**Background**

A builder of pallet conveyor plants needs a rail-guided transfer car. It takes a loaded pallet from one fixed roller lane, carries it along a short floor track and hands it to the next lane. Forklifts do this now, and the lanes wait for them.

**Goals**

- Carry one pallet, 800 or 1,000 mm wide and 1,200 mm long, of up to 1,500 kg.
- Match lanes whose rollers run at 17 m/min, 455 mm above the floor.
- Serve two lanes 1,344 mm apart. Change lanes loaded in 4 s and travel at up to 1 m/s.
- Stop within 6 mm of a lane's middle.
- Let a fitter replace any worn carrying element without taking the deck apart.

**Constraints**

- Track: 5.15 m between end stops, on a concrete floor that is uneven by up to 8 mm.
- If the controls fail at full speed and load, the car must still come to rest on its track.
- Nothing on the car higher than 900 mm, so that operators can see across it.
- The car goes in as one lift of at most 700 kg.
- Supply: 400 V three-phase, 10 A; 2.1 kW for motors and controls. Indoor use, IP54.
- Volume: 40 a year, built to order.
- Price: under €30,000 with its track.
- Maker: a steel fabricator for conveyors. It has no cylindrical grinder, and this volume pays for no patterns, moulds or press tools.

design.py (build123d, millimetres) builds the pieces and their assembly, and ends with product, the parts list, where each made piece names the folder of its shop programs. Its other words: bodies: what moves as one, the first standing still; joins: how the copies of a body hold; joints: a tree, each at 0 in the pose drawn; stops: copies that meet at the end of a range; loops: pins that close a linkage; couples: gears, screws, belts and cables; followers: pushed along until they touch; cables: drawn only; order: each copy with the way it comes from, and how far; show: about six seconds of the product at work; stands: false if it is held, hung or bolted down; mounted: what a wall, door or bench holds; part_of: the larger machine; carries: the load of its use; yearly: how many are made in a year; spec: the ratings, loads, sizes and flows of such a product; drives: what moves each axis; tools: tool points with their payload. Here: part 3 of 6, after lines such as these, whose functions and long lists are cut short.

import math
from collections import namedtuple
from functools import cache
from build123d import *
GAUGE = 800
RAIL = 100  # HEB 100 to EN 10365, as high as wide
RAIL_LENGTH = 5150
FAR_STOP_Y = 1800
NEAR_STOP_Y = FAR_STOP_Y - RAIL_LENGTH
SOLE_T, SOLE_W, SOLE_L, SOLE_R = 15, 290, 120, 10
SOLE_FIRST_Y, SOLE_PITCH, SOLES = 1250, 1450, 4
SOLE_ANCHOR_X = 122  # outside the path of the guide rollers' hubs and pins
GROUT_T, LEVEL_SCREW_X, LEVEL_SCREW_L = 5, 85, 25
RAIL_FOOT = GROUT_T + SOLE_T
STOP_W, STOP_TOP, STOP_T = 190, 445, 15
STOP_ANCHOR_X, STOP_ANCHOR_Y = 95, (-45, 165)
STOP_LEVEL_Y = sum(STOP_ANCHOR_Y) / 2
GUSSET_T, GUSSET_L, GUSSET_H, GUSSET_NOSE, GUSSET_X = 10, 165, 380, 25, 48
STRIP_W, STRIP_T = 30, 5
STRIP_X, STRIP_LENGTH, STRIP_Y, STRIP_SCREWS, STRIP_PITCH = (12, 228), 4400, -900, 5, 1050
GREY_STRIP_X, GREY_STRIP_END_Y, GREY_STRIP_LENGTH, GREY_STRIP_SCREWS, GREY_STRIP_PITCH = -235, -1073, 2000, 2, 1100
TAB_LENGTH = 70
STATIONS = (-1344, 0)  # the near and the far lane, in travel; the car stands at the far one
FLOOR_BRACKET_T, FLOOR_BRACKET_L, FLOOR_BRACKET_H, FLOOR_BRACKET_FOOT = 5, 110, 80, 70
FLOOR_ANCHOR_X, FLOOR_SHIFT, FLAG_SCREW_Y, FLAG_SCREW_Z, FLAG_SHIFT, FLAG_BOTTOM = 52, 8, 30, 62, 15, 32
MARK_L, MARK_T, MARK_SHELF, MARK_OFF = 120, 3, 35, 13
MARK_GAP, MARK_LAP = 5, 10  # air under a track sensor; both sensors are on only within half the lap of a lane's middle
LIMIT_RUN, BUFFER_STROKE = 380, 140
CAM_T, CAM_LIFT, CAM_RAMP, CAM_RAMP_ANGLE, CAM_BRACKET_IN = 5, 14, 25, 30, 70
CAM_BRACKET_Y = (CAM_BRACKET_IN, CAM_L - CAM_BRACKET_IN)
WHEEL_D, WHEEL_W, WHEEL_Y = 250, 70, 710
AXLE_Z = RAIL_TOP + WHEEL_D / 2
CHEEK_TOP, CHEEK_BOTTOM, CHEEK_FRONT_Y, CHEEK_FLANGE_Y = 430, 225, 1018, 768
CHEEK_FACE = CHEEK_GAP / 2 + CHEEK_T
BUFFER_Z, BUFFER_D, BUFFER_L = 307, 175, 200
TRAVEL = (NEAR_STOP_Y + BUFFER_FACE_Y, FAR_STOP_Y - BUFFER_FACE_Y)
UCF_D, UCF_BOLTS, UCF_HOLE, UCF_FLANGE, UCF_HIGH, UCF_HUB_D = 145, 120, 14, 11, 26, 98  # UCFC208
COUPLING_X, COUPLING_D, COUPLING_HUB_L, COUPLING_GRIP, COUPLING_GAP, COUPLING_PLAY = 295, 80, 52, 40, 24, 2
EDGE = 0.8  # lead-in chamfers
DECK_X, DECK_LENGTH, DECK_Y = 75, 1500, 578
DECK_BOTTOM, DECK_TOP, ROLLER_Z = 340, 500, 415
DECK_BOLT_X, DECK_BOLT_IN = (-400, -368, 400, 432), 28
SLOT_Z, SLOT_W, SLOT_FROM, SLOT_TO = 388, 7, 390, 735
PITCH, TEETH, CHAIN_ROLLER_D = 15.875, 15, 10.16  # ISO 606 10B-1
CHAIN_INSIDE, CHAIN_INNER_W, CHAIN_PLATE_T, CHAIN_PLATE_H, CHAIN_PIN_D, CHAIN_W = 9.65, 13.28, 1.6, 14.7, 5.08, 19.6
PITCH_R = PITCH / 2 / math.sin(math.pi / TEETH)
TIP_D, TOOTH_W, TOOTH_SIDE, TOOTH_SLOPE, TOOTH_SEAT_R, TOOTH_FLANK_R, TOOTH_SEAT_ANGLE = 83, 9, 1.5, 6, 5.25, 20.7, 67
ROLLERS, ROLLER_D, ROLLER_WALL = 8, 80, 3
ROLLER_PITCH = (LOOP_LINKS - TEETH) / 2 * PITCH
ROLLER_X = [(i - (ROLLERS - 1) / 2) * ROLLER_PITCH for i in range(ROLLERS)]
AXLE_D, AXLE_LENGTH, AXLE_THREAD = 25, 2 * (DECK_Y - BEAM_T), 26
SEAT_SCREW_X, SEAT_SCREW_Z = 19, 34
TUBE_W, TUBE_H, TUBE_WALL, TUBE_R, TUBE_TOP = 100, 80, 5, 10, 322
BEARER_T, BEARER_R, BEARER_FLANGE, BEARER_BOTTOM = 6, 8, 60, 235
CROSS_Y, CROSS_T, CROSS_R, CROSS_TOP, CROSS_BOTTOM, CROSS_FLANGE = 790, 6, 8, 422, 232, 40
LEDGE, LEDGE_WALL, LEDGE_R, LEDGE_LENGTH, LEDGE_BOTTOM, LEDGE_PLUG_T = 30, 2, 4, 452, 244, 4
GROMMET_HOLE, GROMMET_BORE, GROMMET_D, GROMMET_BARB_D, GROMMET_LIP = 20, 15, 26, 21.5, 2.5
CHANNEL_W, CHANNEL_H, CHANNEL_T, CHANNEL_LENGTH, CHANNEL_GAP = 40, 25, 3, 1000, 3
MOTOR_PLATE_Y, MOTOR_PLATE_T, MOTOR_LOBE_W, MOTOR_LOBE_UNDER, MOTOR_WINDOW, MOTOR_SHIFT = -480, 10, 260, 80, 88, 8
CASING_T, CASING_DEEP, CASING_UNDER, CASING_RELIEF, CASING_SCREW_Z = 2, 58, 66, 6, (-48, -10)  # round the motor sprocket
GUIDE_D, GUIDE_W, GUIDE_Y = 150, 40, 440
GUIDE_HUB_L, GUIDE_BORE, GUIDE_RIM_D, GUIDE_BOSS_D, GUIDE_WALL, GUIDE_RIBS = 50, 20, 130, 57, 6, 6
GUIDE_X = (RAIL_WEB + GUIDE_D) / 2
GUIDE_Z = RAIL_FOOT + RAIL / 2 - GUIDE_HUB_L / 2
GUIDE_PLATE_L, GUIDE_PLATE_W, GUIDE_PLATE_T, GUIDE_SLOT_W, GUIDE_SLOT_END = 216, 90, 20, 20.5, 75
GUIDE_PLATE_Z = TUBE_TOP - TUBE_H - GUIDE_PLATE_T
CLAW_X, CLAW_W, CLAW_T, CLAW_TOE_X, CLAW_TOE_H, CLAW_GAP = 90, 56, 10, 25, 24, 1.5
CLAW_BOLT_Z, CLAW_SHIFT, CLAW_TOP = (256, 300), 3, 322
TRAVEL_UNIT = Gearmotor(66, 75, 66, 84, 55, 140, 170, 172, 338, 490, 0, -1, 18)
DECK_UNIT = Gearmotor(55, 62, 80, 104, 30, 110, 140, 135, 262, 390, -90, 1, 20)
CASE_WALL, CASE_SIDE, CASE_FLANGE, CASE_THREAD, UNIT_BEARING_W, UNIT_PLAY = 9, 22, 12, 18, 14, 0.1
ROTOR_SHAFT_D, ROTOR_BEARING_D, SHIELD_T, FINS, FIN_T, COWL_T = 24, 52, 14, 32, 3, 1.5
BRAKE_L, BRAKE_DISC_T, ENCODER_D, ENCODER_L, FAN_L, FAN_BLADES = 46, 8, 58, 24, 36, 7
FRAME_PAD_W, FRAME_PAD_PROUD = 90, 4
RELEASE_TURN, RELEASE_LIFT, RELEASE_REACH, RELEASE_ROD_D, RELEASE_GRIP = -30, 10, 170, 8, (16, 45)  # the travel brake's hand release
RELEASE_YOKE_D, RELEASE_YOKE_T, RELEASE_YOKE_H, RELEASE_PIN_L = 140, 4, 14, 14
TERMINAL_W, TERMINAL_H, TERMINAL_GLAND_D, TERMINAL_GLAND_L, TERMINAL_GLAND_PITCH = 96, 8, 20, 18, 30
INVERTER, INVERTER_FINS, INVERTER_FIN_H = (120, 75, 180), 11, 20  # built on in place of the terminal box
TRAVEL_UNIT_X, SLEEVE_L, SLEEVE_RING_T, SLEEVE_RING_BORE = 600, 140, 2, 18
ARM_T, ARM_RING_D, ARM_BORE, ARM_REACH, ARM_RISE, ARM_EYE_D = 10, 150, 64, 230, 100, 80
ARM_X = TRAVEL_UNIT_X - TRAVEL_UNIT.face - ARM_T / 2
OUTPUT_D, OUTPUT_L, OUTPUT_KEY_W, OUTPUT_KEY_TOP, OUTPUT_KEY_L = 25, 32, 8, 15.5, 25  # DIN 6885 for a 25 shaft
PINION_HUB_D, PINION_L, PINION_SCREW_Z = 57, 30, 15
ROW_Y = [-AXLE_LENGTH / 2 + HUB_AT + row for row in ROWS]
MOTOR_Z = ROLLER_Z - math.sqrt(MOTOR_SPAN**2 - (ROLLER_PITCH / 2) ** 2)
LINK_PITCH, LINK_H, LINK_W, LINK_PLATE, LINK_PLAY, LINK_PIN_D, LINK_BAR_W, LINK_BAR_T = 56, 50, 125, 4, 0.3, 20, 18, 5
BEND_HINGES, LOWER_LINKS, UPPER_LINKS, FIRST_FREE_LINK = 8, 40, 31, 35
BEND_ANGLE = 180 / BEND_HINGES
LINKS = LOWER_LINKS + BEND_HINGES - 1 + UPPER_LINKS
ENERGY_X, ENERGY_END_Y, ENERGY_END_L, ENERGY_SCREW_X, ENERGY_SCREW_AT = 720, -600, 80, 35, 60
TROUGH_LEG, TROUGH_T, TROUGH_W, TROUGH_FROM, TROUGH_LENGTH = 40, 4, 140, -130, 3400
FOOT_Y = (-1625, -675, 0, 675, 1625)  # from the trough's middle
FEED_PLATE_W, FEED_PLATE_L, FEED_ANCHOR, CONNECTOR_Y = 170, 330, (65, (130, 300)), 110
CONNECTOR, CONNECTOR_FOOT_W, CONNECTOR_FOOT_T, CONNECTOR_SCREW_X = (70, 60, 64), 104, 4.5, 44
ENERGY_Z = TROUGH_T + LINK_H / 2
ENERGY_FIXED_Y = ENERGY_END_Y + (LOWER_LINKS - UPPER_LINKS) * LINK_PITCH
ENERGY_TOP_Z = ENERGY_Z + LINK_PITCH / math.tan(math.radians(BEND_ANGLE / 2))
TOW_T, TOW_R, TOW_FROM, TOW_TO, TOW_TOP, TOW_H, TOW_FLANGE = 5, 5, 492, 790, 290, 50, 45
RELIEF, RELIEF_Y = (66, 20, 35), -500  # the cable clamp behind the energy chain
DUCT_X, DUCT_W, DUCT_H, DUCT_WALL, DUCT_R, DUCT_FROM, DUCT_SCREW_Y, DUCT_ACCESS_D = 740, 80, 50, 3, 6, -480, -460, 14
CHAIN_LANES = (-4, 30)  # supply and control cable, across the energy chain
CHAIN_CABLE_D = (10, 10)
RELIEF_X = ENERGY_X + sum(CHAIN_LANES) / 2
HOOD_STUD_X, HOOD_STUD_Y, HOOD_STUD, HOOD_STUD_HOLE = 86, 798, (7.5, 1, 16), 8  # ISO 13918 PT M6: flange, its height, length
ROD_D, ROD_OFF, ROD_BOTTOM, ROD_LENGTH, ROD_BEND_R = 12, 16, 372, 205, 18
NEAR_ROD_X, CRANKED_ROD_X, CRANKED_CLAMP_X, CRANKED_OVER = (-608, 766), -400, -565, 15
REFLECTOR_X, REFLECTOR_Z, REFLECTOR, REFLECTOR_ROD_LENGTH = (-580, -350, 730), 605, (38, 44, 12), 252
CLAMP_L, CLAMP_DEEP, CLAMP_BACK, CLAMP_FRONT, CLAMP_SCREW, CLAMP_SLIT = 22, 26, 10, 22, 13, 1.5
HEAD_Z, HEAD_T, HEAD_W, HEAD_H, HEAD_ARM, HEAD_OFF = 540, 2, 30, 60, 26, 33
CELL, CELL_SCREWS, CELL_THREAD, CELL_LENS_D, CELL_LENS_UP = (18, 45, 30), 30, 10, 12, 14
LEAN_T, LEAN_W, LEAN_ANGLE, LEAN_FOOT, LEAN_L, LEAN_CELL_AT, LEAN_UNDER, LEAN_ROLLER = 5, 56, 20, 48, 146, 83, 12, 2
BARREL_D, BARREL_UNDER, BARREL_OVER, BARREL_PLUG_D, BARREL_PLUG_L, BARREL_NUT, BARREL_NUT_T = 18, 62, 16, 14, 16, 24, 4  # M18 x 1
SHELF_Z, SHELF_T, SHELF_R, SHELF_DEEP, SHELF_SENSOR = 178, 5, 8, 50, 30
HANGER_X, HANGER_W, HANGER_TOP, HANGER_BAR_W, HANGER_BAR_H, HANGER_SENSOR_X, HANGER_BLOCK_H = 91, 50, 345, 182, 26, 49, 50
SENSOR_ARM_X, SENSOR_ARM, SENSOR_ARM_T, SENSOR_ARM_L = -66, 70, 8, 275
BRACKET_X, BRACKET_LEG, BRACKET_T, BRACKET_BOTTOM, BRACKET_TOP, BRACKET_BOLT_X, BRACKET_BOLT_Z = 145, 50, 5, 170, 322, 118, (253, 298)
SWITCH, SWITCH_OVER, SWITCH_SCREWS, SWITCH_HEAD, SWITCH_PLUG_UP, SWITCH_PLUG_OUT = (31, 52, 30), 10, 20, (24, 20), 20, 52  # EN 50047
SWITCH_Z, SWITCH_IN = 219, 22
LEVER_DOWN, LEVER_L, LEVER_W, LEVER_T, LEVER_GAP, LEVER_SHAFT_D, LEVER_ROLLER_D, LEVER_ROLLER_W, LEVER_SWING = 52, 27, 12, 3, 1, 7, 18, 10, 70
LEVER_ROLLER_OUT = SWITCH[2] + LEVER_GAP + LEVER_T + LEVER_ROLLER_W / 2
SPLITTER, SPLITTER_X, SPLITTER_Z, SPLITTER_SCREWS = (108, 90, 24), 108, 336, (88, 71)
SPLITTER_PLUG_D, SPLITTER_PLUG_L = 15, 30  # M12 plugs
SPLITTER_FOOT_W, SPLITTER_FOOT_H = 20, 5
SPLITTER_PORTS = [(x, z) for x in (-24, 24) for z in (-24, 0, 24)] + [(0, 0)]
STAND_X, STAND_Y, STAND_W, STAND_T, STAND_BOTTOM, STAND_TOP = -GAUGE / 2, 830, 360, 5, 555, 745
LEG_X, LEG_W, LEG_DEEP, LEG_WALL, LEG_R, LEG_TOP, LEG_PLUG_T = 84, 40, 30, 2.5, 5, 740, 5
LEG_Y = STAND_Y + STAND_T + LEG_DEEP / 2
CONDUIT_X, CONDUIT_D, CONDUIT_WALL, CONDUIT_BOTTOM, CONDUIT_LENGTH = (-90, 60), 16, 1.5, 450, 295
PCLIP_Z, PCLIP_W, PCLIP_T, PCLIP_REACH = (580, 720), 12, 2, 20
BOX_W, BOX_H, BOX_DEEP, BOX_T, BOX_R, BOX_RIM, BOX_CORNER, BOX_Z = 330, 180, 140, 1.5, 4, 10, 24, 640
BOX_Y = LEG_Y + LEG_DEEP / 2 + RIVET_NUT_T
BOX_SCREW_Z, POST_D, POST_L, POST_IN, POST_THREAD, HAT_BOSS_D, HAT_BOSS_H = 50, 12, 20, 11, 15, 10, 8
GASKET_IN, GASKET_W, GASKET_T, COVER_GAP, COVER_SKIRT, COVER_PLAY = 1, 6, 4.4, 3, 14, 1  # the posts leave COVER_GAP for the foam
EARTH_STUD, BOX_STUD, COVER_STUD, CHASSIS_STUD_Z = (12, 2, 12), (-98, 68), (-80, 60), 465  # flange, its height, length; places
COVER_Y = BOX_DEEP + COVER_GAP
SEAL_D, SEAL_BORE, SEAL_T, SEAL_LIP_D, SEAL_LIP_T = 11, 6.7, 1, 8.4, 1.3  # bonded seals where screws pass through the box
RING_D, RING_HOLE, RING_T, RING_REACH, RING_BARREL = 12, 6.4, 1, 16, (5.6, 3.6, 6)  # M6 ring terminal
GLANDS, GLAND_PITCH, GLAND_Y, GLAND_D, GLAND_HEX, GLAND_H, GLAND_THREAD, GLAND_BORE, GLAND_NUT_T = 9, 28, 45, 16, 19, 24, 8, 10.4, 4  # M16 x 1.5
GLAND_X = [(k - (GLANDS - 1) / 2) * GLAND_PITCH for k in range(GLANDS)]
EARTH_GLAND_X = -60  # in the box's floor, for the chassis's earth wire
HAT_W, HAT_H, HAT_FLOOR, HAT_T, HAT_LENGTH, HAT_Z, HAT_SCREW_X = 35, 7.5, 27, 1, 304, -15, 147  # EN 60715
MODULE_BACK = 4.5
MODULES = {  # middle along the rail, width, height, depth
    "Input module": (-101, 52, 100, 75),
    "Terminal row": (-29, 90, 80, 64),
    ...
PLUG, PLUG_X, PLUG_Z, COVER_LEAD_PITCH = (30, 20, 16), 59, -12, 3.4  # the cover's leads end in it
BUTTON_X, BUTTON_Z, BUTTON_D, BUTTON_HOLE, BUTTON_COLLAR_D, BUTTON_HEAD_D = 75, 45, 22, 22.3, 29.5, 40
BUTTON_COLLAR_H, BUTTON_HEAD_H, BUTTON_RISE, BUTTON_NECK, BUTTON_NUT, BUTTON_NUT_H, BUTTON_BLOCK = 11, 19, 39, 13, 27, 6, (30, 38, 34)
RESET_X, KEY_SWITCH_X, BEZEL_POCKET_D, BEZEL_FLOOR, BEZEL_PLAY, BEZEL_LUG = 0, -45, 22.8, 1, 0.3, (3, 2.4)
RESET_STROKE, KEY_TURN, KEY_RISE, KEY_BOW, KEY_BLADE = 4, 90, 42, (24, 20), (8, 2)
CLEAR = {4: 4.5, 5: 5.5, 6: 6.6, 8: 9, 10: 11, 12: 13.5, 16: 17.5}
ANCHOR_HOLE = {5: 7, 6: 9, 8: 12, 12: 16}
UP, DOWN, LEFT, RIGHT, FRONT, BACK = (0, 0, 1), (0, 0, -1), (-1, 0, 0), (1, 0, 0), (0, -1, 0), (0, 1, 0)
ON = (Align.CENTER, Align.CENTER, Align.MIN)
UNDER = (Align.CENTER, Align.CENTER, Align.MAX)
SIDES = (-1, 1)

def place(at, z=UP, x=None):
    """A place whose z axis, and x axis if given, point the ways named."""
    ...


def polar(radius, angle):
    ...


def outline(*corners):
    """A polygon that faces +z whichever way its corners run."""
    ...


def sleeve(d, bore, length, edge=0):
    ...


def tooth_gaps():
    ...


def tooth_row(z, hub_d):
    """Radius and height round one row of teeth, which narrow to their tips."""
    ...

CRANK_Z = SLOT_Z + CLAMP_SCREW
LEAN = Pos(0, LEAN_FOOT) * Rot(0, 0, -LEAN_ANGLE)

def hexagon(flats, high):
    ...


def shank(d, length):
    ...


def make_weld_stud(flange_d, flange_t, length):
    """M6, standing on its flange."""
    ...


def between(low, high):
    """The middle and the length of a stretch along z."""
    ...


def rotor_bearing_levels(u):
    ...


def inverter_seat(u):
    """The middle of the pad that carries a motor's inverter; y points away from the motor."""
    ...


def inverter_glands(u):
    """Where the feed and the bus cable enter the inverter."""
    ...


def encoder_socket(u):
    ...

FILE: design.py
@cache
def make_inverter(u):
    """A sealed casting whose fins stand in the motor fan's wind"""
    wide, deep, long = INVERTER
    with BuildPart() as inverter:
        with Locations(inverter_seat(u)):
            Box(*INVERTER, align=(Align.CENTER, Align.MIN, Align.CENTER))
        fillet(inverter.edges().filter_by(Axis.Z), FIN_T)
        with Locations(inverter_seat(u) * Pos(0, deep, 0)), GridLocations(wide / (INVERTER_FINS + 1), 0, INVERTER_FINS, 1):
            Box(FIN_T, INVERTER_FIN_H, long, align=(Align.CENTER, Align.MIN, Align.CENTER))
        with Locations(*inverter_glands(u)):
            Cylinder(TERMINAL_GLAND_D / 2, TERMINAL_GLAND_L, align=ON)
        if u is TRAVEL_UNIT:
            with Locations(encoder_socket(u)):
                Cylinder(SPLITTER_PLUG_D / 2, TERMINAL_GLAND_L, align=ON)
    return inverter.part


@cache
def make_motor_frame(u):
    with BuildPart() as frame:
        with BuildSketch(Plane.XY.offset(u.fins_from)):
            Circle(0.43 * u.d)
            with PolarLocations(0.45 * u.d, FINS):
                Rectangle(0.1 * u.d, FIN_T)
            with PolarLocations(0.43 * u.d, 4, 45):
                Rectangle(0.14 * u.d, 0.24 * u.d)  # pads over the tie rods
            Circle(u.d / 2, mode=Mode.INTERSECT)
        extrude(amount=u.fins_to - u.fins_from)
        with Locations((0, 0, u.neck)):
            Cone(0.39 * u.d, 0.47 * u.d, u.fins_from - u.neck, align=ON)
        with Locations((0, 0, u.fins_to)):
            Cylinder(u.d / 2 - COWL_T, SHIELD_T, align=ON)
        with Locations(Rot(0, 0, u.box_turn) * Pos(0, 0.4 * u.d, (u.fins_from + u.fins_to) / 2)):
            Box(TERMINAL_W, 0.1 * u.d + TERMINAL_H, TERMINAL_W, align=(Align.CENTER, Align.MIN, Align.CENTER))
        middle, length = between(u.fins_from, u.fins_to)
        with Locations(middle):
            if u is TRAVEL_UNIT:
                Box(u.d + 2 * FRAME_PAD_PROUD, FRAME_PAD_W, length)  # flat shoulders, left and right
            Cylinder(0.38 * u.d, length, mode=Mode.SUBTRACT)
        with Locations(*[(0, 0, z) for z in rotor_bearing_levels(u)]):
            Cylinder(ROTOR_BEARING_D / 2, UNIT_BEARING_W, align=ON, mode=Mode.SUBTRACT)
        Cylinder(ROTOR_SHAFT_D / 2 + 0.5, u.top, align=ON, mode=Mode.SUBTRACT)
    return frame.part


@cache
def make_motor_stator(u):
    middle, length = between(u.fins_from, u.fins_to)
    with BuildPart() as stator, Locations(middle):
        Cylinder(0.38 * u.d, 0.6 * length)  # laminations
        Cylinder(0.34 * u.d, 0.92 * length)  # end windings
        Cylinder(0.24 * u.d, length, mode=Mode.SUBTRACT)
    return stator.part


@cache
def make_motor_rotor(u):
    middle, length = between(u.fins_from, u.fins_to)
    fan = u.top - FAN_L - 0.08 * u.d
    with BuildPart() as rotor:
        with Locations((0, 0, u.sleeve / 2 + 5)):
            Cylinder(ROTOR_SHAFT_D / 2, fan + FAN_L - u.sleeve / 2 - 5, align=ON)
        with Locations(middle):
            Cylinder(ROTOR_SHAFT_D / 2 + 3, length - 2 * UNIT_PLAY)
            Cylinder(0.24 * u.d - 0.4, 0.6 * length)  # the cage
        with Locations((0, 0, u.fins_to + SHIELD_T + UNIT_PLAY)):
            Cylinder(0.29 * u.d, BRAKE_DISC_T, align=ON)
        with Locations((0, 0, fan)), PolarLocations(0.22 * u.d, FAN_BLADES):
            Box(0.36 * u.d, FIN_T, FAN_L, align=ON)
    return rotor.part


@cache
def make_output_bearing(u):
    return sleeve(u.sleeve + 2 * CASE_FLANGE, u.sleeve + UNIT_PLAY, UNIT_BEARING_W)


@cache
def make_rotor_bearing():
    return sleeve(ROTOR_BEARING_D, ROTOR_SHAFT_D + UNIT_PLAY, UNIT_BEARING_W)


RELEASE_PIVOT = Rot(0, 0, RELEASE_TURN) * Pos(0, 0, TRAVEL_UNIT.fins_to + SHIELD_T + BRAKE_L / 2)
RELEASE_PINS = [place((s * (RELEASE_YOKE_D / 2 - RELEASE_PIN_L), 0, 0), (s, 0, 0)) for s in SIDES]


@cache
def make_motor_brake(u):
    with BuildPart() as brake:
        with Locations((0, 0, u.fins_to + SHIELD_T)):
            Cylinder(0.375 * u.d, BRAKE_L, align=ON)
            Cylinder(0.3 * u.d, BRAKE_DISC_T + 2 * UNIT_PLAY, align=ON, mode=Mode.SUBTRACT)
            Cylinder(ROTOR_SHAFT_D / 2 + 1, BRAKE_L, align=ON, mode=Mode.SUBTRACT)
        if u is TRAVEL_UNIT:
            with Locations(*[RELEASE_PIVOT * pin * Pos(0, 0, -UNIT_PLAY) for pin in RELEASE_PINS]):
                Cylinder((RELEASE_ROD_D + UNIT_PLAY) / 2, RELEASE_PIN_L, align=ON, mode=Mode.SUBTRACT)
    return brake.part


@cache
def make_brake_lever():
    """From its pivot. While it is lifted, its yoke draws the armature off the disc; the brake's springs bring it back"""
    with BuildPart() as lever:
        Cylinder(RELEASE_YOKE_D / 2, RELEASE_YOKE_H)
        Hole(RELEASE_YOKE_D / 2 - RELEASE_YOKE_T)
        with Locations((0, -RELEASE_ROD_D, 0)):
            Box(RELEASE_YOKE_D, RELEASE_YOKE_D, RELEASE_YOKE_H, align=(Align.CENTER, Align.MAX, Align.CENTER), mode=Mode.SUBTRACT)
        with Locations(*RELEASE_PINS):
            Cylinder(RELEASE_ROD_D / 2, RELEASE_PIN_L - RELEASE_YOKE_T / 2, align=ON)
        with Locations(place((0, RELEASE_REACH, 0), BACK)):
            Cylinder(RELEASE_ROD_D / 2, RELEASE_REACH - (RELEASE_YOKE_D - RELEASE_YOKE_T) / 2, align=UNDER)
            Cylinder(RELEASE_GRIP[0] / 2, RELEASE_GRIP[1], align=UNDER)
        fillet(lever.edges().group_by(Axis.Y)[-1], RELEASE_ROD_D / 2)
    return lever.part


ENCODER_Z = TRAVEL_UNIT.fins_to + SHIELD_T + BRAKE_L
ENCODER_PLUG = place((0, 0, ENCODER_Z + ENCODER_L / 2), BACK)


@cache
def make_encoder():
    with BuildPart() as encoder:
        with Locations((0, 0, ENCODER_Z)):
            Cylinder(ENCODER_D / 2, ENCODER_L, align=ON)
        with Locations(ENCODER_PLUG):
            Cylinder(SPLITTER_PLUG_D / 2, TRAVEL_UNIT.d / 2 + TERMINAL_GLAND_L, align=ON)
        Cylinder(ROTOR_SHAFT_D / 2 + UNIT_PLAY, TRAVEL_UNIT.top, align=ON, mode=Mode.SUBTRACT)
    return encoder.part


@cache
def make_motor_cowl(u):
    with BuildPart() as cowl:
        with Locations((0, 0, u.fins_to)):
            Cylinder(u.d / 2, u.top - u.fins_to, align=ON)
        fillet(cowl.edges().group_by(Axis.Z)[-1], 0.1 * u.d)
        offset(amount=-COWL_T, openings=cowl.faces().sort_by(Axis.Z)[0])
        with BuildSketch(Plane.XY.offset(u.top)):
            for ring in (0.35, 0.28, 0.21, 0.14):
                Circle((ring + 0.02) * u.d)
                Circle((ring - 0.02) * u.d, mode=Mode.SUBTRACT)
            with PolarLocations(0, 3):
                Rectangle(u.d, 0.04 * u.d, mode=Mode.SUBTRACT)
        extrude(amount=-2 * COWL_T, mode=Mode.SUBTRACT)  # air grille
        if u is TRAVEL_UNIT:
            with Locations(ENCODER_PLUG):
                Cylinder(SPLITTER_PLUG_D / 2 + 1, u.d, align=ON, mode=Mode.SUBTRACT)
            rise = u.d / 2 * math.tan(math.radians(RELEASE_LIFT))
            with BuildSketch(Plane(RELEASE_PIVOT * place((0, 0, rise / 2), BACK, UP))):
                SlotOverall(rise + RELEASE_ROD_D + 2 * UNIT_PLAY, RELEASE_ROD_D + 2)
            extrude(amount=u.d, mode=Mode.SUBTRACT)  # for the brake lever
    return cowl.part


@cache
def make_motor_sprocket():
    top = PINION_L - TOOTH_W / 2
    with BuildPart() as sprocket:
        revolve(Plane.XZ * outline((OUTPUT_D / 2, -TOOTH_W / 2), *tooth_row(0, PINION_HUB_D)[1:], (PINION_HUB_D / 2, top), (OUTPUT_D / 2, top)), Axis.Z)
        extrude(tooth_gaps(), TOOTH_W / 2, both=True, mode=Mode.SUBTRACT)
        Box(OUTPUT_KEY_TOP + 0.3, OUTPUT_KEY_W, 2 * PINION_L, align=(Align.MIN, Align.CENTER, Align.CENTER), mode=Mode.SUBTRACT)
        with Locations(*[place((0, 0, PINION_SCREW_Z), way) for way in (RIGHT, BACK)]):
            Cylinder(6 / 2, PINION_HUB_D, align=ON, mode=Mode.SUBTRACT)
    return sprocket.part


def chain_run(centres):
    """A loop round equal sprockets, clockwise: its pins, and for each sprocket the angle of a gap that holds one."""
    step, pins, gaps, run = 360 / TEETH, [], [], 0
    centres = [Vector(*c) for c in centres]
    legs = list(zip(centres, centres[1:] + centres[:1]))
    outward = [math.degrees(math.atan2((b - a).Y, (b - a).X)) + 90 for a, b in legs]
    for (a, b), angle, following in zip(legs, outward, outward[1:] + outward[:1]):
        straight, wrap = (b - a).length / PITCH, (angle - following) % 360 / step
        while len(pins) < run + straight - 1e-6:
            pins.append(a + Vector(*polar(PITCH_R, angle)) + (b - a).normalized() * (len(pins) - run) * PITCH)
        run += straight
        gaps.append(angle - (len(pins) - run) * step)
        while len(pins) < run + wrap - 1e-6:
            pins.append(b + Vector(*polar(PITCH_R, angle - (len(pins) - run) * step)))
        run += wrap
    return pins, gaps[-1:] + gaps[:-1]


LOOP_CENTRES = [(-ROLLER_PITCH / 2, 0), (ROLLER_PITCH / 2, 0)]
MOTOR_CENTRES = [*LOOP_CENTRES, (0, MOTOR_Z - ROLLER_Z)]


def roller_chain(centres):
    pins = chain_run(centres)[0]
    links = [Location((p + q) / 2, (0, 0, math.degrees(math.atan2((q - p).Y, (q - p).X)))) for p, q in zip(pins, pins[1:] + pins[:1])]
    inner_t = (CHAIN_INNER_W - CHAIN_INSIDE) / 2
    with BuildPart() as chain:
        for first, middle, t in ((0, CHAIN_INSIDE + inner_t, inner_t), (1, CHAIN_INNER_W + CHAIN_PLATE_T + 0.1, CHAIN_PLATE_T)):
            with BuildSketch(*[Plane.XY.offset(s * middle / 2) for s in SIDES]), Locations(*links[first::2]):
                SlotCenterToCenter(PITCH, CHAIN_PLATE_H)
            extrude(amount=t / 2, both=True)
        with Locations(*pins):
            Cylinder(CHAIN_ROLLER_D / 2, CHAIN_INSIDE)
            Cylinder(CHAIN_PIN_D / 2, CHAIN_W)
    return chain.part


@cache
def make_loop_chain():
    return roller_chain(LOOP_CENTRES)


@cache
def make_motor_chain():
    return roller_chain(MOTOR_CENTRES)


# ================================================================ Bought: energy chain, sensors, electrics

LINK_INSIDE = LINK_W - 4 * LINK_PLATE - 2 * LINK_PLAY
LINK_LAP = LINK_H / 2 + 5


def link_plates(x, way, length, outer):
    """Both side plates round the pin at x, reaching along way: the outer ones have the eye, the inner ones the pin."""
    y = LINK_W / 2 - LINK_PLATE if outer else LINK_INSIDE / 2
    with BuildPart() as plates:
        with BuildSketch(Plane.XZ.offset(y)), Locations((x, 0)):
            Circle(LINK_H / 2)
            Rectangle(length, LINK_H, align=(Align.MIN if way > 0 else Align.MAX, Align.CENTER))
            if outer:
                Circle((LINK_PIN_D + LINK_PLAY) / 2, mode=Mode.SUBTRACT)
        extrude(amount=LINK_PLATE)
        if not outer:
            with Locations(place((x, -y, 0), FRONT)):
                Cylinder(LINK_PIN_D / 2, 2 * LINK_PLATE, align=ON)
        mirror(about=Plane.XZ)
    return plates.part


@cache
def make_chain_link():
    """From its eye to its pin along +x; the stop dogs between the plates are left out"""
    with BuildPart() as link:
        add(link_plates(0, 1, LINK_LAP, True))
        add(link_plates(LINK_PITCH, -1, LINK_LAP, False))
        with Locations(*[(LINK_PITCH / 2, s * (LINK_W / 2 - LINK_PLATE), 0) for s in SIDES]):
            Box(2 * LINK_LAP - LINK_PITCH, LINK_PLATE, LINK_H)
        with Locations(*[(LINK_PITCH - LINK_LAP, 0, s * (LINK_H - LINK_BAR_T) / 2) for s in SIDES]):
            Box(LINK_BAR_W, LINK_INSIDE, LINK_BAR_T, align=(Align.MIN, Align.CENTER, Align.CENTER))
    return link.part

@cache
def make_chain_fixed_end():
    with BuildPart() as end:
        add(link_plates(0, -1, ENERGY_END_L, False))
        with Locations((-LINK_LAP, 0, -LINK_H / 2)):
            Box(ENERGY_END_L - LINK_LAP, LINK_INSIDE, LINK_BAR_T, align=(Align.MAX, Align.CENTER, Align.MIN))
        with Locations(*[(-ENERGY_SCREW_AT, s * ENERGY_SCREW_X, 0) for s in SIDES]):
            Hole(ANCHOR_HOLE[6] / 2)
    return end.part


END_SOLE = ENERGY_TOP_Z - TOW_TOP


@cache
def make_chain_moving_end():
    """It hangs upside down at the end of the upper run, so its sole lies at +z."""
    with BuildPart() as end:
        add(link_plates(0, 1, ENERGY_END_L, True))
        with Locations((LINK_H / 2, 0, END_SOLE)):
            Box(ENERGY_END_L, LINK_W, LINK_H, align=(Align.MIN, Align.CENTER, Align.MIN), mode=Mode.SUBTRACT)
        with Locations((LINK_LAP + LINK_BAR_T, 0, END_SOLE)):
            Box(ENERGY_END_L - LINK_LAP - LINK_BAR_T, LINK_W, 2 * LINK_BAR_T, align=(Align.MIN, Align.CENTER, Align.MAX))
        with Locations(*[(ENERGY_SCREW_AT, s * ENERGY_SCREW_X, 0) for s in SIDES]):
            Hole(6 / 2)  # M6 inserts
    return end.part


@cache
def make_supply_connector():
    with BuildPart() as connector:
        Box(*CONNECTOR, align=ON)
        fillet(connector.edges().filter_by(Axis.Z), CONNECTOR_FOOT_T)
        Box(CONNECTOR_FOOT_W, CONNECTOR[1], CONNECTOR_FOOT_T, align=ON)
        with Locations(*[place((s * GLAND_PITCH / 2, -CONNECTOR[1] / 2, LINK_H / 2), FRONT) for s in SIDES]):
            Cylinder(TERMINAL_GLAND_D / 2, TERMINAL_GLAND_L, align=ON)
        with GridLocations(2 * CONNECTOR_SCREW_X, 0, 2, 1):
            Hole(CLEAR[4] / 2)
    return connector.part


@cache
def make_cable_clamp():
    """The screw draws the upper half down on both cables; the two halves are drawn as one"""
    split = ENERGY_TOP_Z - TOW_TOP
    with BuildPart() as clamp:
        Box(*RELIEF, align=ON)
        fillet(clamp.edges().filter_by(Axis.Y).group_by(Axis.Z)[-1], RELIEF[1] / 4)
        for lane, d in zip(CHAIN_LANES, CHAIN_CABLE_D):
            with Locations(place((ENERGY_X + lane - RELIEF_X, 0, split), BACK)):
                Hole(d / 2 + 0.1)
        Hole(5 / 2)  # M5 insert
        Cylinder(CLEAR[5] / 2, split, align=ON, mode=Mode.SUBTRACT)
    return clamp.part


@cache
def make_ring_terminal():
    """The wire leaves along +x."""
    with BuildPart() as terminal:
        with BuildSketch():
            Circle(RING_D / 2)
            Rectangle(RING_REACH - RING_BARREL[2] + RING_T, 0.85 * RING_BARREL[0], align=(Align.MIN, Align.CENTER))
            Circle(RING_HOLE / 2, mode=Mode.SUBTRACT)
        extrude(amount=RING_T)
        with Locations(place((RING_REACH, 0, RING_BARREL[0] / 2 + 0.1), LEFT)):
            add(sleeve(*RING_BARREL))
    return terminal.part


@cache
def make_rod_clamp():
    """The rod lies along y, its back on z = 0; one screw draws the slit shut and holds the clamp."""
    with BuildPart() as clamp:
        with Locations((-CLAMP_BACK, 0, 0)):
            Box(CLAMP_BACK + CLAMP_FRONT, CLAMP_L, CLAMP_DEEP, align=(Align.MIN, Align.CENTER, Align.MIN))
        fillet(clamp.edges().filter_by(Axis.Y).group_by(Axis.Z)[-1], CLAMP_BACK / 3)
        with Locations(place((0, 0, ROD_OFF), BACK)):
            Cylinder(ROD_D / 2, CLAMP_L, mode=Mode.SUBTRACT)
        with Locations((0, 0, ROD_OFF)):
            Box(CLAMP_FRONT, CLAMP_L, CLAMP_SLIT, align=(Align.MIN, Align.CENTER, Align.CENTER), mode=Mode.SUBTRACT)
        with Locations((CLAMP_SCREW, 0, 0)):
            Hole(CLEAR[6] / 2)
    return clamp.part


@cache
def make_photocell():
    """Its back lies on z = 0, its lens looks along +z, its lead leaves at +y."""
    with BuildPart() as cell:
        Box(*CELL, align=ON)
        fillet(cell.edges().filter_by(Axis.Z), 2)
        with Locations((0, CELL_LENS_UP, CELL[2])):
            Cylinder(CELL_LENS_D / 2, 2)
        with Locations(place((0, CELL[1] / 2, CELL[2] / 2), BACK)):
            Cylinder(CELL_LENS_D / 3, 6, align=ON)
        with Locations(place((0, 0, 0), DOWN, RIGHT)), GridLocations(0, CELL_SCREWS, 1, 2):
            Hole(4 / 2, CELL_THREAD)
    return cell.part


@cache
def make_reflector():
    with BuildPart() as reflector:
        Box(*REFLECTOR, align=ON)
        fillet(reflector.edges().filter_by(Axis.Z), 3)
        Cylinder(6 / 2, REFLECTOR[2] - 2, align=ON, mode=Mode.SUBTRACT)
    return reflector.part


@cache
def make_barrel_sensor():
    with BuildPart() as sensor:
        with Locations((0, 0, BARREL_OVER)):
            add(shank(BARREL_D, BARREL_OVER + BARREL_UNDER))
            Cylinder(BARREL_PLUG_D / 2, BARREL_PLUG_L, align=ON)
    return sensor.part


@cache
def make_limit_switch():
    """From between its screws on the face that it is fixed by; the head is at -y, the angled plug at +y."""
    wide, high, deep = SWITCH
    with BuildPart() as switch:
        with Locations((0, SWITCH_OVER, 0)):
            Box(*SWITCH, align=(Align.CENTER, Align.MAX, Align.MIN))
        with Locations((0, SWITCH_OVER - high, 0)):
            Box(*SWITCH_HEAD, deep, align=(Align.CENTER, Align.MAX, Align.MIN))
        fillet(switch.edges().filter_by(Axis.Z), 1.5)
        with Locations(place((0, SWITCH_OVER, deep / 2), BACK)):
            Cylinder(SPLITTER_PLUG_D / 2 - 1, SWITCH_PLUG_UP - SWITCH_OVER, align=ON)
        with Locations((0, SWITCH_PLUG_UP, deep / 4)):
            Cylinder(SPLITTER_PLUG_D / 2, SWITCH_PLUG_OUT - deep / 4, align=ON)
        with GridLocations(SWITCH_SCREWS, 0, 2, 1):
            Hole(CLEAR[4] / 2)
        with Locations((0, -LEVER_DOWN, deep)):
            Hole((LEVER_SHAFT_D + UNIT_PLAY) / 2, deep / 2)
    return switch.part


@cache
def make_limit_lever():
    """From its pivot, level with the switch's back; its roller is drawn as one with it"""
    with BuildPart() as lever:
        with Locations((0, 0, SWITCH[2] / 2 + UNIT_PLAY)):
            Cylinder(LEVER_SHAFT_D / 2, SWITCH[2] / 2 + LEVER_GAP, align=ON)
        with BuildSketch(Plane.XY.offset(SWITCH[2] + LEVER_GAP)):
            SlotCenterPoint((0, -LEVER_L / 2), (0, 0), LEVER_W)
        extrude(amount=LEVER_T)
        with Locations((0, -LEVER_L, LEVER_ROLLER_OUT)):
            Cylinder(LEVER_ROLLER_D / 2, LEVER_ROLLER_W)
    return lever.part


@cache
def make_sensor_splitter():
    with BuildPart() as splitter:
        Box(*SPLITTER, align=ON)
        fillet(splitter.edges().filter_by(Axis.Z), 4)
        Box(SPLITTER[0] - 2 * SPLITTER_FOOT_W, SPLITTER[1], SPLITTER_FOOT_H, align=ON, mode=Mode.SUBTRACT)
        with Locations(*[(x, y, SPLITTER[2]) for x, y in SPLITTER_PORTS]):
            Cylinder(SPLITTER_PLUG_D / 2, SPLITTER_PLUG_L, align=ON)
        with GridLocations(*SPLITTER_SCREWS, 2, 2):
            Hole(CLEAR[6] / 2)
    return splitter.part


@cache
def make_grommet():
    with BuildPart() as grommet:
        with Locations((0, 0, BEARER_T / 2)):
            Cylinder(GROMMET_D / 2, GROMMET_LIP, align=ON)
        fillet(grommet.edges().group_by(Axis.Z)[-1], GROMMET_LIP / 2)
        Cylinder(GROMMET_HOLE / 2, BEARER_T)
        with Locations((0, 0, -BEARER_T / 2)):
            Cone(GROMMET_HOLE / 2 - 1, GROMMET_BARB_D / 2, GROMMET_LIP, align=UNDER)
        Hole(GROMMET_BORE / 2)
    return grommet.part


@cache
def make_conduit_clip():
    """The conduit lies along y; the foot lies on z = 0 and points to -x."""
    middle = CONDUIT_D / 2 + PCLIP_T
    with BuildPart() as clip:
        with BuildSketch(Plane.XZ):
            Rectangle(PCLIP_REACH + PCLIP_W / 2, PCLIP_T, align=(Align.MAX, Align.MIN))
            with Locations((0, middle)):
                Circle(middle)
                Circle(CONDUIT_D / 2, mode=Mode.SUBTRACT)
        extrude(amount=PCLIP_W / 2, both=True)
        with Locations((-PCLIP_REACH, 0, 0)):
            Hole(CLEAR[5] / 2)
    return clip.part


POSTS = [(s * (BOX_W / 2 - POST_IN), k * (BOX_H / 2 - POST_IN)) for s in SIDES for k in SIDES]
GLAND_HOLES = [*[Pos(x, GLAND_Y, BOX_H / 2) for x in GLAND_X], place((EARTH_GLAND_X, GLAND_Y, -BOX_H / 2), DOWN, RIGHT)]
BOX_STUD_SEAT = place((BOX_STUD[0], BOX_T, BOX_STUD[1]), BACK, RIGHT)
COVER_STUD_SEAT = place((COVER_STUD[0], COVER_Y, COVER_STUD[1]), FRONT, LEFT)
COVER_HOLES = [place((x, COVER_Y + BOX_T, BUTTON_Z), BACK, LEFT) for x in (BUTTON_X, RESET_X, KEY_SWITCH_X)]


def box_mouth(out):
    """The control box's opening, grown by out; its corners are cut off inside the cover's screws."""
    with BuildSketch() as mouth:
        Rectangle(BOX_W - 2 * (BOX_RIM - out), BOX_H - 2 * (BOX_RIM - out))
        chamfer(mouth.vertices(), BOX_CORNER + (2 - math.sqrt(2)) * out)
    return mouth.sketch


@cache
def make_control_box():
    """Welded all round, with a rim for the gasket; from the middle of the back's outside"""
    with BuildPart() as box:
        with BuildSketch(Plane.XZ):
            RectangleRounded(BOX_W, BOX_H, BOX_R)
        extrude(amount=-BOX_DEEP)
        with BuildSketch(Plane.XZ.offset(-BOX_T)):
            RectangleRounded(BOX_W - 2 * BOX_T, BOX_H - 2 * BOX_T, BOX_R - BOX_T)
        extrude(amount=2 * BOX_T - BOX_DEEP, mode=Mode.SUBTRACT)
        extrude(Plane.XZ.offset(-BOX_DEEP) * box_mouth(0), BOX_T, dir=FRONT, mode=Mode.SUBTRACT)
        with Locations(*[place((x, COVER_Y, z), BACK) for x, z in POSTS]):
            Cylinder(POST_D / 2, POST_L, align=UNDER)
            Hole(5 / 2, POST_THREAD)
        with Locations(*[place((s * HAT_SCREW_X, BOX_T + HAT_BOSS_H, HAT_Z), BACK) for s in SIDES]):
            Cylinder(HAT_BOSS_D / 2, HAT_BOSS_H, align=UNDER)
            Hole(5 / 2, HAT_BOSS_H)
        with Locations(BOX_STUD_SEAT):
            add(make_weld_stud(*EARTH_STUD))
        with Locations(*GLAND_HOLES):
            Hole(GLAND_D / 2 + 0.1, BOX_T)
        with BuildSketch(Plane.XZ):
            with GridLocations(2 * LEG_X, 2 * BOX_SCREW_Z, 2, 2):
                Circle(CLEAR[6] / 2)
        extrude(amount=-BOX_T, mode=Mode.SUBTRACT)
    return box.part


@cache
def make_cover_gasket():
    """Foamed onto the cover, and drawn at its free thickness"""
    with BuildPart() as gasket:
        with BuildSketch(Plane.XZ.offset(-COVER_Y)):
            add(box_mouth(GASKET_IN + GASKET_W))
            add(box_mouth(GASKET_IN), mode=Mode.SUBTRACT)
        extrude(amount=GASKET_T)
    return gasket.part


@cache
def make_seal_ring():
    return sleeve(SEAL_D, SEAL_LIP_D, SEAL_T)


@cache
def make_seal_lip():
    """Drawn at its free thickness; the screw squeezes it to that of its steel ring."""
    return sleeve(SEAL_LIP_D, SEAL_BORE, SEAL_LIP_T)


@cache
def make_control_cover():
    """Its skirt laps over the box all round; same origin as the box"""
    out = COVER_PLAY + BOX_T
    with BuildPart() as cover:
        with BuildSketch(Plane.XZ.offset(-COVER_Y - BOX_T)):
            RectangleRounded(BOX_W + 2 * out, BOX_H + 2 * out, BOX_R + out)
        extrude(amount=COVER_SKIRT)
        with BuildSketch(Plane.XZ.offset(-COVER_Y)):
            RectangleRounded(BOX_W + 2 * COVER_PLAY, BOX_H + 2 * COVER_PLAY, BOX_R + COVER_PLAY)
        extrude(amount=COVER_SKIRT, mode=Mode.SUBTRACT)
        with Locations(*[place((x, COVER_Y + BOX_T, z), BACK) for x, z in POSTS]):
            Hole(CLEAR[5] / 2, BOX_T)
        with Locations(*COVER_HOLES):
            Hole(BUTTON_HOLE / 2, BOX_T)
        with Locations(*COVER_HOLES[1:]), Locations((0, BUTTON_D / 2, 0)):
            Box(BEZEL_LUG[0] + BEZEL_PLAY, BEZEL_LUG[1] + BEZEL_PLAY, 2 * BOX_T, mode=Mode.SUBTRACT)  # notches keep the bezels from turning
        with Locations(COVER_STUD_SEAT):
            add(make_weld_stud(*EARTH_STUD))
    return cover.part


@cache
def make_gland():
    with BuildPart() as gland:
        add(hexagon(GLAND_HEX, GLAND_H / 5))
        Cylinder(GLAND_D / 2, GLAND_H, align=ON)
        fillet(gland.edges().group_by(Axis.Z)[-1], 2)
        with Locations((0, 0, GLAND_H / 3)):
            add(hexagon(GLAND_HEX, GLAND_H / 2))
        add(shank(GLAND_D, GLAND_THREAD))
        Hole(GLAND_BORE / 2)
    return gland.part


@cache
def make_hat_rail():
    """Along x, standing on z = 0."""
    half = [(0, 0), (HAT_FLOOR / 2, 0), (HAT_FLOOR / 2, HAT_H - HAT_T), (HAT_W / 2, HAT_H - HAT_T), (HAT_W / 2, HAT_H), (HAT_FLOOR / 2 - HAT_T, HAT_H),
            (HAT_FLOOR / 2 - HAT_T, HAT_T), (0, HAT_T)]
    with BuildPart() as rail:
        extrude(Plane.YZ * outline(*half), HAT_LENGTH / 2, both=True)
        mirror(about=Plane.XZ)
        with GridLocations(2 * HAT_SCREW_X, 0, 2, 1):
            Hole(CLEAR[5] / 2)
    return rail.part


@cache
def make_module(name):
    """A unit on the top-hat rail, with its terminal steps; the rail's foot lies on z = 0."""
    _, wide, high, deep = MODULES[name]
    with BuildPart() as module:
        with Locations((0, 0, MODULE_BACK)):
            Box(wide, high, deep, align=ON)
        with Locations(*[(0, s * high / 2, MODULE_BACK + deep) for s in SIDES]):
            Box(wide, high / 4, deep / 6, mode=Mode.SUBTRACT)
        Box(wide, HAT_FLOOR + 1, HAT_H, align=ON, mode=Mode.SUBTRACT)
        with Locations((0, 0, HAT_H)):
            Box(wide, HAT_W, HAT_T, align=UNDER, mode=Mode.SUBTRACT)
    return module.part


@cache
def make_cover_plug():
    """One corner is cut off, so that it goes in one way only."""
    with BuildPart() as plug:
        Box(*PLUG, align=ON)
        chamfer(plug.edges().filter_by(Axis.Z)[0], PLUG[0] / 4)
    return plug.part


@cache
def make_stop_button():
    with BuildPart() as button:
        with Locations((0, 0, BUTTON_RISE)):
            Cylinder(BUTTON_HEAD_D / 2, BUTTON_HEAD_H, align=UNDER)
        fillet(button.edges().group_by(Axis.Z)[-1], BUTTON_HEAD_H / 2)
        Cylinder(0.41 * BUTTON_D, BUTTON_RISE - 1, align=ON)
        Cylinder(BUTTON_COLLAR_D / 2, BUTTON_COLLAR_H, align=ON)
        Cylinder(BUTTON_D / 2, BUTTON_NECK, align=UNDER)
    return button.part


@cache
def make_bezel():
    """The fixed part of the reset button and of the key switch, on the cover's face."""
    with BuildPart() as bezel:
        Cylinder(BUTTON_COLLAR_D / 2, BUTTON_COLLAR_H, align=ON)
        chamfer(bezel.edges().group_by(Axis.Z)[-1], 2)
        Cylinder(BUTTON_D / 2, BUTTON_NECK, align=UNDER)
        with Locations((0, BUTTON_D / 2, 0)):
            Box(*BEZEL_LUG, BOX_T - BEZEL_PLAY, align=UNDER)
        with Locations((0, 0, BEZEL_FLOOR)):
            Cylinder(BEZEL_POCKET_D / 2, BUTTON_COLLAR_H, align=ON, mode=Mode.SUBTRACT)
    return bezel.part


@cache
def make_reset_button():
    with BuildPart() as button:
        with Locations((0, 0, BUTTON_COLLAR_H)):
            Cylinder((BEZEL_POCKET_D - BEZEL_PLAY) / 2, BUTTON_COLLAR_H - BEZEL_FLOOR - RESET_STROKE, align=UNDER)
        fillet(button.edges().group_by(Axis.Z)[-1], EDGE)
    return button.part


@cache
def make_key_lock():
    """The lock's barrel with its key in."""
    with BuildPart() as lock:
        with Locations((0, 0, BUTTON_COLLAR_H)):
            Cylinder((BEZEL_POCKET_D - BEZEL_PLAY) / 2, BUTTON_COLLAR_H - BEZEL_FLOOR - UNIT_PLAY, align=UNDER)
        with BuildSketch(Plane.YZ), Locations((0, KEY_RISE)):
            Rectangle(KEY_BLADE[0], KEY_RISE - BUTTON_COLLAR_H, align=(Align.CENTER, Align.MAX))
            RectangleRounded(*KEY_BOW, KEY_BOW[1] / 3, align=(Align.CENTER, Align.MAX))
        extrude(amount=KEY_BLADE[1] / 2, both=True)
    return lock.part


@cache
def make_contact_block():
    with BuildPart() as contacts:
        Box(*BUTTON_BLOCK, align=UNDER)
        fillet(contacts.edges().filter_by(Axis.Z), 2)
    return contacts.part


# ================================================================ Where every copy stands

TURNED = Rot(0, 0, 180)
ENDS = (TURNED, Location())  # near, far


def on(frames, *places):
    """The same places in each of the frames."""
    return [frame * at for frame in frames for at in places]


def lifted(frames, z):
    return on(frames, Pos(0, 0, z))


def pair(x, y=0, z=0):
    return [Pos(s * x, y, z) for s in SIDES]


def square(side, z=0):
    return [Pos(a * side / 2, b * side / 2, z) for a in SIDES for b in SIDES]


def row(count, pitch, z):
    return [Pos(0, (k - (count - 1) / 2) * pitch, z) for k in range(count)]


def facing_front(x, y, z):
    return place((x, y, z), FRONT, RIGHT)


def facing_back(x, y, z):
    return place((x, y, z), BACK, LEFT)


def facing_right(x, y, z):
    return place((x, y, z), RIGHT, BACK)


def outward(x, y=0, z=0):
    """Two places, left and right, that look away from each other."""
    return [place((s * x, y, z), (s, 0, 0), (0, s, 0)) for s in SIDES]


def hinge_angles(steps=0):
    """The energy chain's bend, after the car has gone so many double pitches toward the near end."""
    return [BEND_ANGLE if 0 <= k - LOWER_LINKS - steps < BEND_HINGES else 0 for k in range(LINKS + 1)]


def chain_places():
    at, places = Pos(ENERGY_X, ENERGY_FIXED_Y, ENERGY_Z) * Rot(0, 0, -90), []
    for angle in hinge_angles():
        places.append(at * Rot(0, -angle, 0))
        at = places[-1] * Pos(LINK_PITCH, 0, 0)
    return places


def meshed(x, y, z, gap):
    """A sprocket's place, with a tooth gap at this angle as seen from the front."""
    return place((x, y, z), BACK, (polar(1, gap)[0], 0, polar(1, gap)[1]))


RAIL_X = [s * GAUGE / 2 for s in SIDES]
SOLE_PLATES = [Pos(x, SOLE_FIRST_Y - k * SOLE_PITCH, GROUT_T) for x in RAIL_X for k in range(SOLES)]
STOPS = [Pos(x, y, GROUT_T) * end for y, end in zip((NEAR_STOP_Y, FAR_STOP_Y), ENDS) for x in RAIL_X]
YELLOW_STRIPS = [Pos(x, STRIP_Y, 0) for x in STRIP_X]
GREY_STRIP = [Pos(GREY_STRIP_X, GREY_STRIP_END_Y - GREY_STRIP_LENGTH / 2, 0)]
STRIP_END = [Pos(GREY_STRIP_X, GREY_STRIP_END_Y + TAB_LENGTH / 2, 0)]
TROUGH_SIDES = [Pos(ENERGY_X, TROUGH_FROM - TROUGH_LENGTH / 2, 0) * end * Pos(TROUGH_W / 2, 0, 0) for end in ENDS]
TROUGH_FEET = on(TROUGH_SIDES, *[Pos(0, y, 0) for y in FOOT_Y])
*CHAIN_LINKS, CHAIN_END = chain_places()
FEED = [Pos(ENERGY_X, CONNECTOR_Y, TROUGH_T)]

TUBE_Z = TUBE_TOP - TUBE_H / 2
HOUSINGS = [end * Pos(x, WHEEL_Y, AXLE_Z) for end in ENDS for x in RAIL_X]  # near right, near left, far left, far right
WHEELS = [housing * outward(0)[i % 2] for i, housing in enumerate(HOUSINGS)]  # each looks outward
FLANGE_UNITS = on(HOUSINGS, *outward(CHEEK_FACE))  # on each housing's left cheek, then on its right
FLANGE_UNIT_BOLTS = on(FLANGE_UNITS, *square(UCF_BOLTS / math.sqrt(2), UCF_FLANGE))
FAR_AXLE = [place((0, WHEEL_Y, AXLE_Z), (s, 0, 0), (0, s, 0)) for s in SIDES]  # looking left and right
COUPLINGS = lifted(FAR_AXLE[::-1], -COUPLING_X)  # left, right; each looks inward
BUFFER_SEATS = on(HOUSINGS, facing_back(0, CHEEK_FRONT_Y - WHEEL_Y, BUFFER_Z - AXLE_Z))
GUIDE_PLATES = [Pos(GAUGE / 2, s * GUIDE_Y, GUIDE_PLATE_Z) for s in SIDES]
GUIDE_PINS = on(GUIDE_PLATES, *pair(GUIDE_X, 0, GUIDE_Z - GUIDE_PLATE_Z))
GUIDE_ROLLERS = lifted(GUIDE_PINS, GUIDE_HUB_L / 2)
KEEPERS = on(GUIDE_PLATES, *outward(GUIDE_PLATE_L / 2, 0, GUIDE_PLATE_T / 2))
CLAWS = [facing_front(-GAUGE / 2, s * (DECK_Y - BEARER_T - CLAW_T / 2) + CLAW_T / 2, 0) for s in SIDES]
CLAW_BOLTS = [place((-GAUGE / 2 - CLAW_X, s * (DECK_Y - BEARER_T - CLAW_T), z), (0, -s, 0), RIGHT) for s in SIDES for z in CLAW_BOLT_Z]
LEDGES = on(ENDS[::-1], facing_right(0, -CROSS_Y - LEDGE / 2, LEDGE_BOTTOM + LEDGE / 2))
TORQUE_ARM = [facing_right(ARM_X - ARM_T / 2, WHEEL_Y, AXLE_Z)]
ARM_EYE = on(TORQUE_ARM, Pos(ARM_REACH, ARM_RISE, ARM_T / 2))
TRAVEL_DRIVE = [Pos(TRAVEL_UNIT_X, WHEEL_Y, AXLE_Z)]
DECK_DRIVE = [place((DECK_X, MOTOR_PLATE_Y + DECK_UNIT.face, MOTOR_Z), LEFT, BACK)]
MOTOR_PLATE = [facing_front(DECK_X, MOTOR_PLATE_Y, MOTOR_Z)]
*ROLLER_GAPS, MOTOR_GAP = chain_run(MOTOR_CENTRES)[1]
MOTOR_SPROCKET = [meshed(DECK_X, ROW_Y[1], MOTOR_Z, MOTOR_GAP)]
CASING = [Pos(DECK_X, MOTOR_PLATE_Y - MOTOR_PLATE_T - CASING_DEEP, MOTOR_Z)]

BEAMS = [Pos(DECK_X, -DECK_Y, ROLLER_Z), Pos(DECK_X, DECK_Y, ROLLER_Z) * TURNED]
AXLE_ENDS = on(BEAMS, *[facing_front(x, 0, 0) for x in ROLLER_X])
LEAN_SEAT = 2 * ROLLERS - 1 - LEAN_ROLLER
SEAT_SCREWS = pair(SEAT_SCREW_X, SEAT_SCREW_Z)
AXLES = [meshed(DECK_X + x, -AXLE_LENGTH / 2, ROLLER_Z, ROLLER_GAPS[1 - i % 2]) for i, x in enumerate(ROLLER_X)]
ROLLER_ENDS = on(AXLES, Pos(0, 0, 0), place((0, 0, AXLE_LENGTH), DOWN))
MIDDLE_SPAN = ROLLERS // 2 - 1
SPANS = [facing_front(DECK_X + x + ROLLER_PITCH / 2, ROW_Y[i % 2], ROLLER_Z) * Rot(0, 0 if i % 2 else 180, 0) for i, x in enumerate(ROLLER_X[:-1])]
DECK_BOLTS = [Pos(DECK_X + x, s * (DECK_Y - DECK_BOLT_IN), DECK_BOTTOM) for s in SIDES for x in DECK_BOLT_X]

ROD_Y = DECK_Y + ROD_OFF
FOOT_CLAMPS = [facing_front(NEAR_ROD_X[0], -DECK_Y, SLOT_Z), place((NEAR_ROD_X[1], -DECK_Y, SLOT_Z), FRONT, LEFT),
               place((CRANKED_CLAMP_X, -DECK_Y, CRANK_Z), FRONT, DOWN), *[facing_back(x, DECK_Y, SLOT_Z) for x in REFLECTOR_X]]
HEAD_SIDES = (-1, 1, 1)


def aimed(x, side, reflector_x):
    """A photocell's rod, turned so that the beam meets its reflector."""
    return Pos(x, -ROD_Y, HEAD_Z) * Rot(0, 0, math.degrees(math.atan2(x + side * HEAD_OFF - reflector_x + CLAMP_SCREW, 2 * DECK_Y)))


HEADS = [aimed(*head) for head in zip((NEAR_ROD_X[0], CRANKED_ROD_X, NEAR_ROD_X[1]), HEAD_SIDES, REFLECTOR_X)]
HEAD_CLAMPS = [head * place((side * ROD_OFF, 0, 0), (-side, 0, 0), FRONT) for head, side in zip(HEADS, HEAD_SIDES)]
BEAM_RISE = math.degrees(math.atan2(REFLECTOR_Z - HEAD_Z - CELL_LENS_UP, ROD_Y + CLAMP_SCREW + DECK_Y - REFLECTOR[2]))
TILTED_HEADS = on(HEADS, Pos(0, -CLAMP_SCREW, 0) * Rot(BEAM_RISE, 0, 0) * Pos(0, CLAMP_SCREW, 0))
REFLECTOR_CLAMPS = [facing_back(x, DECK_Y, REFLECTOR_Z) for x in REFLECTOR_X]
LEANING_PLATE = [facing_front(DECK_X + ROLLER_X[LEAN_ROLLER], DECK_Y + LEAN_T, ROLLER_Z + SEAT_SCREW_Z)]
HEAD_CELLS = [head * facing_back(side * HEAD_OFF, ROD_OFF, 0) for head, side in zip(TILTED_HEADS, HEAD_SIDES)]
LOAD_CELL = on(LEANING_PLATE, LEAN * Pos(0, LEAN_CELL_AT, LEAN_T))
HANGERS = on(ENDS[::-1], Pos(HANGER_X, -CROSS_Y - LEDGE, SHELF_Z))  # near, far
TRACK_SENSORS = on(HANGERS, *pair(HANGER_SENSOR_X, -SHELF_SENSOR))
# A lane's two marks lie end to end, one under each sensor, and lap at its middle: the car meets one first from either side.
MARKS = [Pos(0, station, -SHELF_Z) * hanger * Pos(s * HANGER_SENSOR_X - MARK_OFF, s * (MARK_L - MARK_LAP) / 2 - SHELF_SENSOR, 0)
         for station, hanger in zip(STATIONS, HANGERS) for s in SIDES]
SWITCHES = [place((SENSOR_ARM_X, SWITCH_IN - CROSS_Y - SENSOR_ARM_L, SWITCH_Z), LEFT, FRONT),
            facing_right(BRACKET_X, DECK_Y - BEARER_T - BRACKET_LEG + SWITCH_IN, SWITCH_Z)]  # near, far
LEVERS = on(SWITCHES, Pos(0, -LEVER_DOWN, 0))
CAMS = [Pos(roller.position.X, roller.position.Y + limit - s * LIMIT_RUN, 0) * end
        for roller, limit, s, end in zip(lifted(LEVERS, LEVER_ROLLER_OUT), TRAVEL, SIDES, ENDS)]
CAM_BRACKETS = on(CAMS, *[Pos(-CAM_T / 2, y, 0) * TURNED for y in CAM_BRACKET_Y])
MARK_BRACKETS = on(MARKS, Pos(MARK_T, 0, 0))
SPLITTER_AT = [facing_back(SPLITTER_X, CROSS_T - CROSS_Y, SPLITTER_Z)]
GROMMET_Y = DECK_Y - BEARER_T / 2
CHANNEL_Y = DECK_Y + CHANNEL_GAP + CHANNEL_W / 2
DUCT_Z = TOW_TOP + DUCT_H / 2
HOOD_STUDS = on([Pos(STAND_X, HOOD_STUD_Y, CHEEK_TOP)], *pair(HOOD_STUD_X))

CONDUIT_Y = STAND_Y - CONDUIT_D / 2 - PCLIP_T
CONDUIT_CLIPS = [facing_front(STAND_X + x, STAND_Y, z) for x in CONDUIT_X for z in PCLIP_Z]
BOX = [Pos(STAND_X, BOX_Y, BOX_Z)]
HAT_RAIL = on(BOX, place((0, BOX_T + HAT_BOSS_H, HAT_Z), BACK, RIGHT))
GLAND_SEATS = on(BOX, *GLAND_HOLES)
STOP_BUTTON, RESET_BUTTON, KEY_SWITCH = [on(BOX, at) for at in COVER_HOLES]
BOX_SCREWS = on(BOX, *[facing_back(s * LEG_X, BOX_T, k * BOX_SCREW_Z) for s in SIDES for k in SIDES])
CHASSIS_STUD = [place((STAND_X - LEG_X, LEG_Y + LEG_DEEP / 2, CHASSIS_STUD_Z), BACK, UP)]
EARTH_POINTS = lifted(on(BOX, BOX_STUD_SEAT, COVER_STUD_SEAT) + CHASSIS_STUD, EARTH_STUD[1])  # box, cover, chassis
COVER_PLUG = on(HAT_RAIL, Pos(PLUG_X, HAT_Z - PLUG_Z, MODULE_BACK + MODULES["Signal terminals"][3]))
LEGS = [Pos(STAND_X + s * LEG_X, LEG_Y, CHEEK_TOP) for s in SIDES]


def behind(z, x=0, y=0):
    """A place at depth z that looks the other way, for a nut or for a screw from the back."""
    return place((x, y, -z), DOWN, RIGHT)


def gearmotor_places(name, u, at):
    whole = {f"{name} {part}": at for part in ("gear case", "motor frame", "stator", "rotor", "brake", "fan cowl", "inverter")}
    return {**whole, f"{name} output bearing": on(at, *outward(u.half - CASE_SIDE)),
            f"{name} rotor bearing": on(at, *[Pos(0, 0, z) for z in rotor_bearing_levels(u)])}


AT = {
    # track
    "Sole plate": SOLE_PLATES,
    "Rail": [Pos(x, FAR_STOP_Y - RAIL_LENGTH / 2, RAIL_FOOT + RAIL / 2) for x in RAIL_X],
    "Stop base": STOPS,
    "Stop plate": on(STOPS, facing_front(0, STOP_T, SOLE_T)),

    "Stop gusset": on(STOPS, *[facing_right(s * GUSSET_X - GUSSET_T / 2, STOP_T, SOLE_T) for s in SIDES]),
    "Track anchor": on(SOLE_PLATES, *pair(SOLE_ANCHOR_X, 0, SOLE_T)) + [at for y in STOP_ANCHOR_Y for at in on(STOPS, *pair(STOP_ANCHOR_X, y, SOLE_T))],
    "Levelling screw": on(SOLE_PLATES + on(STOPS, Pos(0, STOP_LEVEL_Y, 0)), *pair(LEVEL_SCREW_X, 0, LEVEL_SCREW_L - GROUT_T)),
    "Sole grout": SOLE_PLATES,
    "Stop grout": STOPS,
    "Yellow strip": YELLOW_STRIPS,
    "Grey strip": GREY_STRIP,
    "Strip end": STRIP_END,
    "Floor mark": MARKS,
    "Limit cam": CAMS,
    "Floor bracket": MARK_BRACKETS + CAM_BRACKETS,
    "Bracket anchor": on(MARK_BRACKETS + CAM_BRACKETS, *[Pos(FLOOR_ANCHOR_X, s * FLAG_SCREW_Y, FLOOR_BRACKET_T) for s in SIDES]),
    "Height screw": [at for brackets, t in ((MARK_BRACKETS, MARK_T), (CAM_BRACKETS, CAM_T))
                     for at in on(brackets, *[place((-t, s * FLAG_SCREW_Y, FLAG_SCREW_Z), LEFT) for s in SIDES])],
    "Strip screw": on(YELLOW_STRIPS, *row(STRIP_SCREWS, STRIP_PITCH, STRIP_T)) + on(GREY_STRIP, *row(GREY_STRIP_SCREWS, GREY_STRIP_PITCH, STRIP_T))
    + lifted(STRIP_END, STRIP_T),
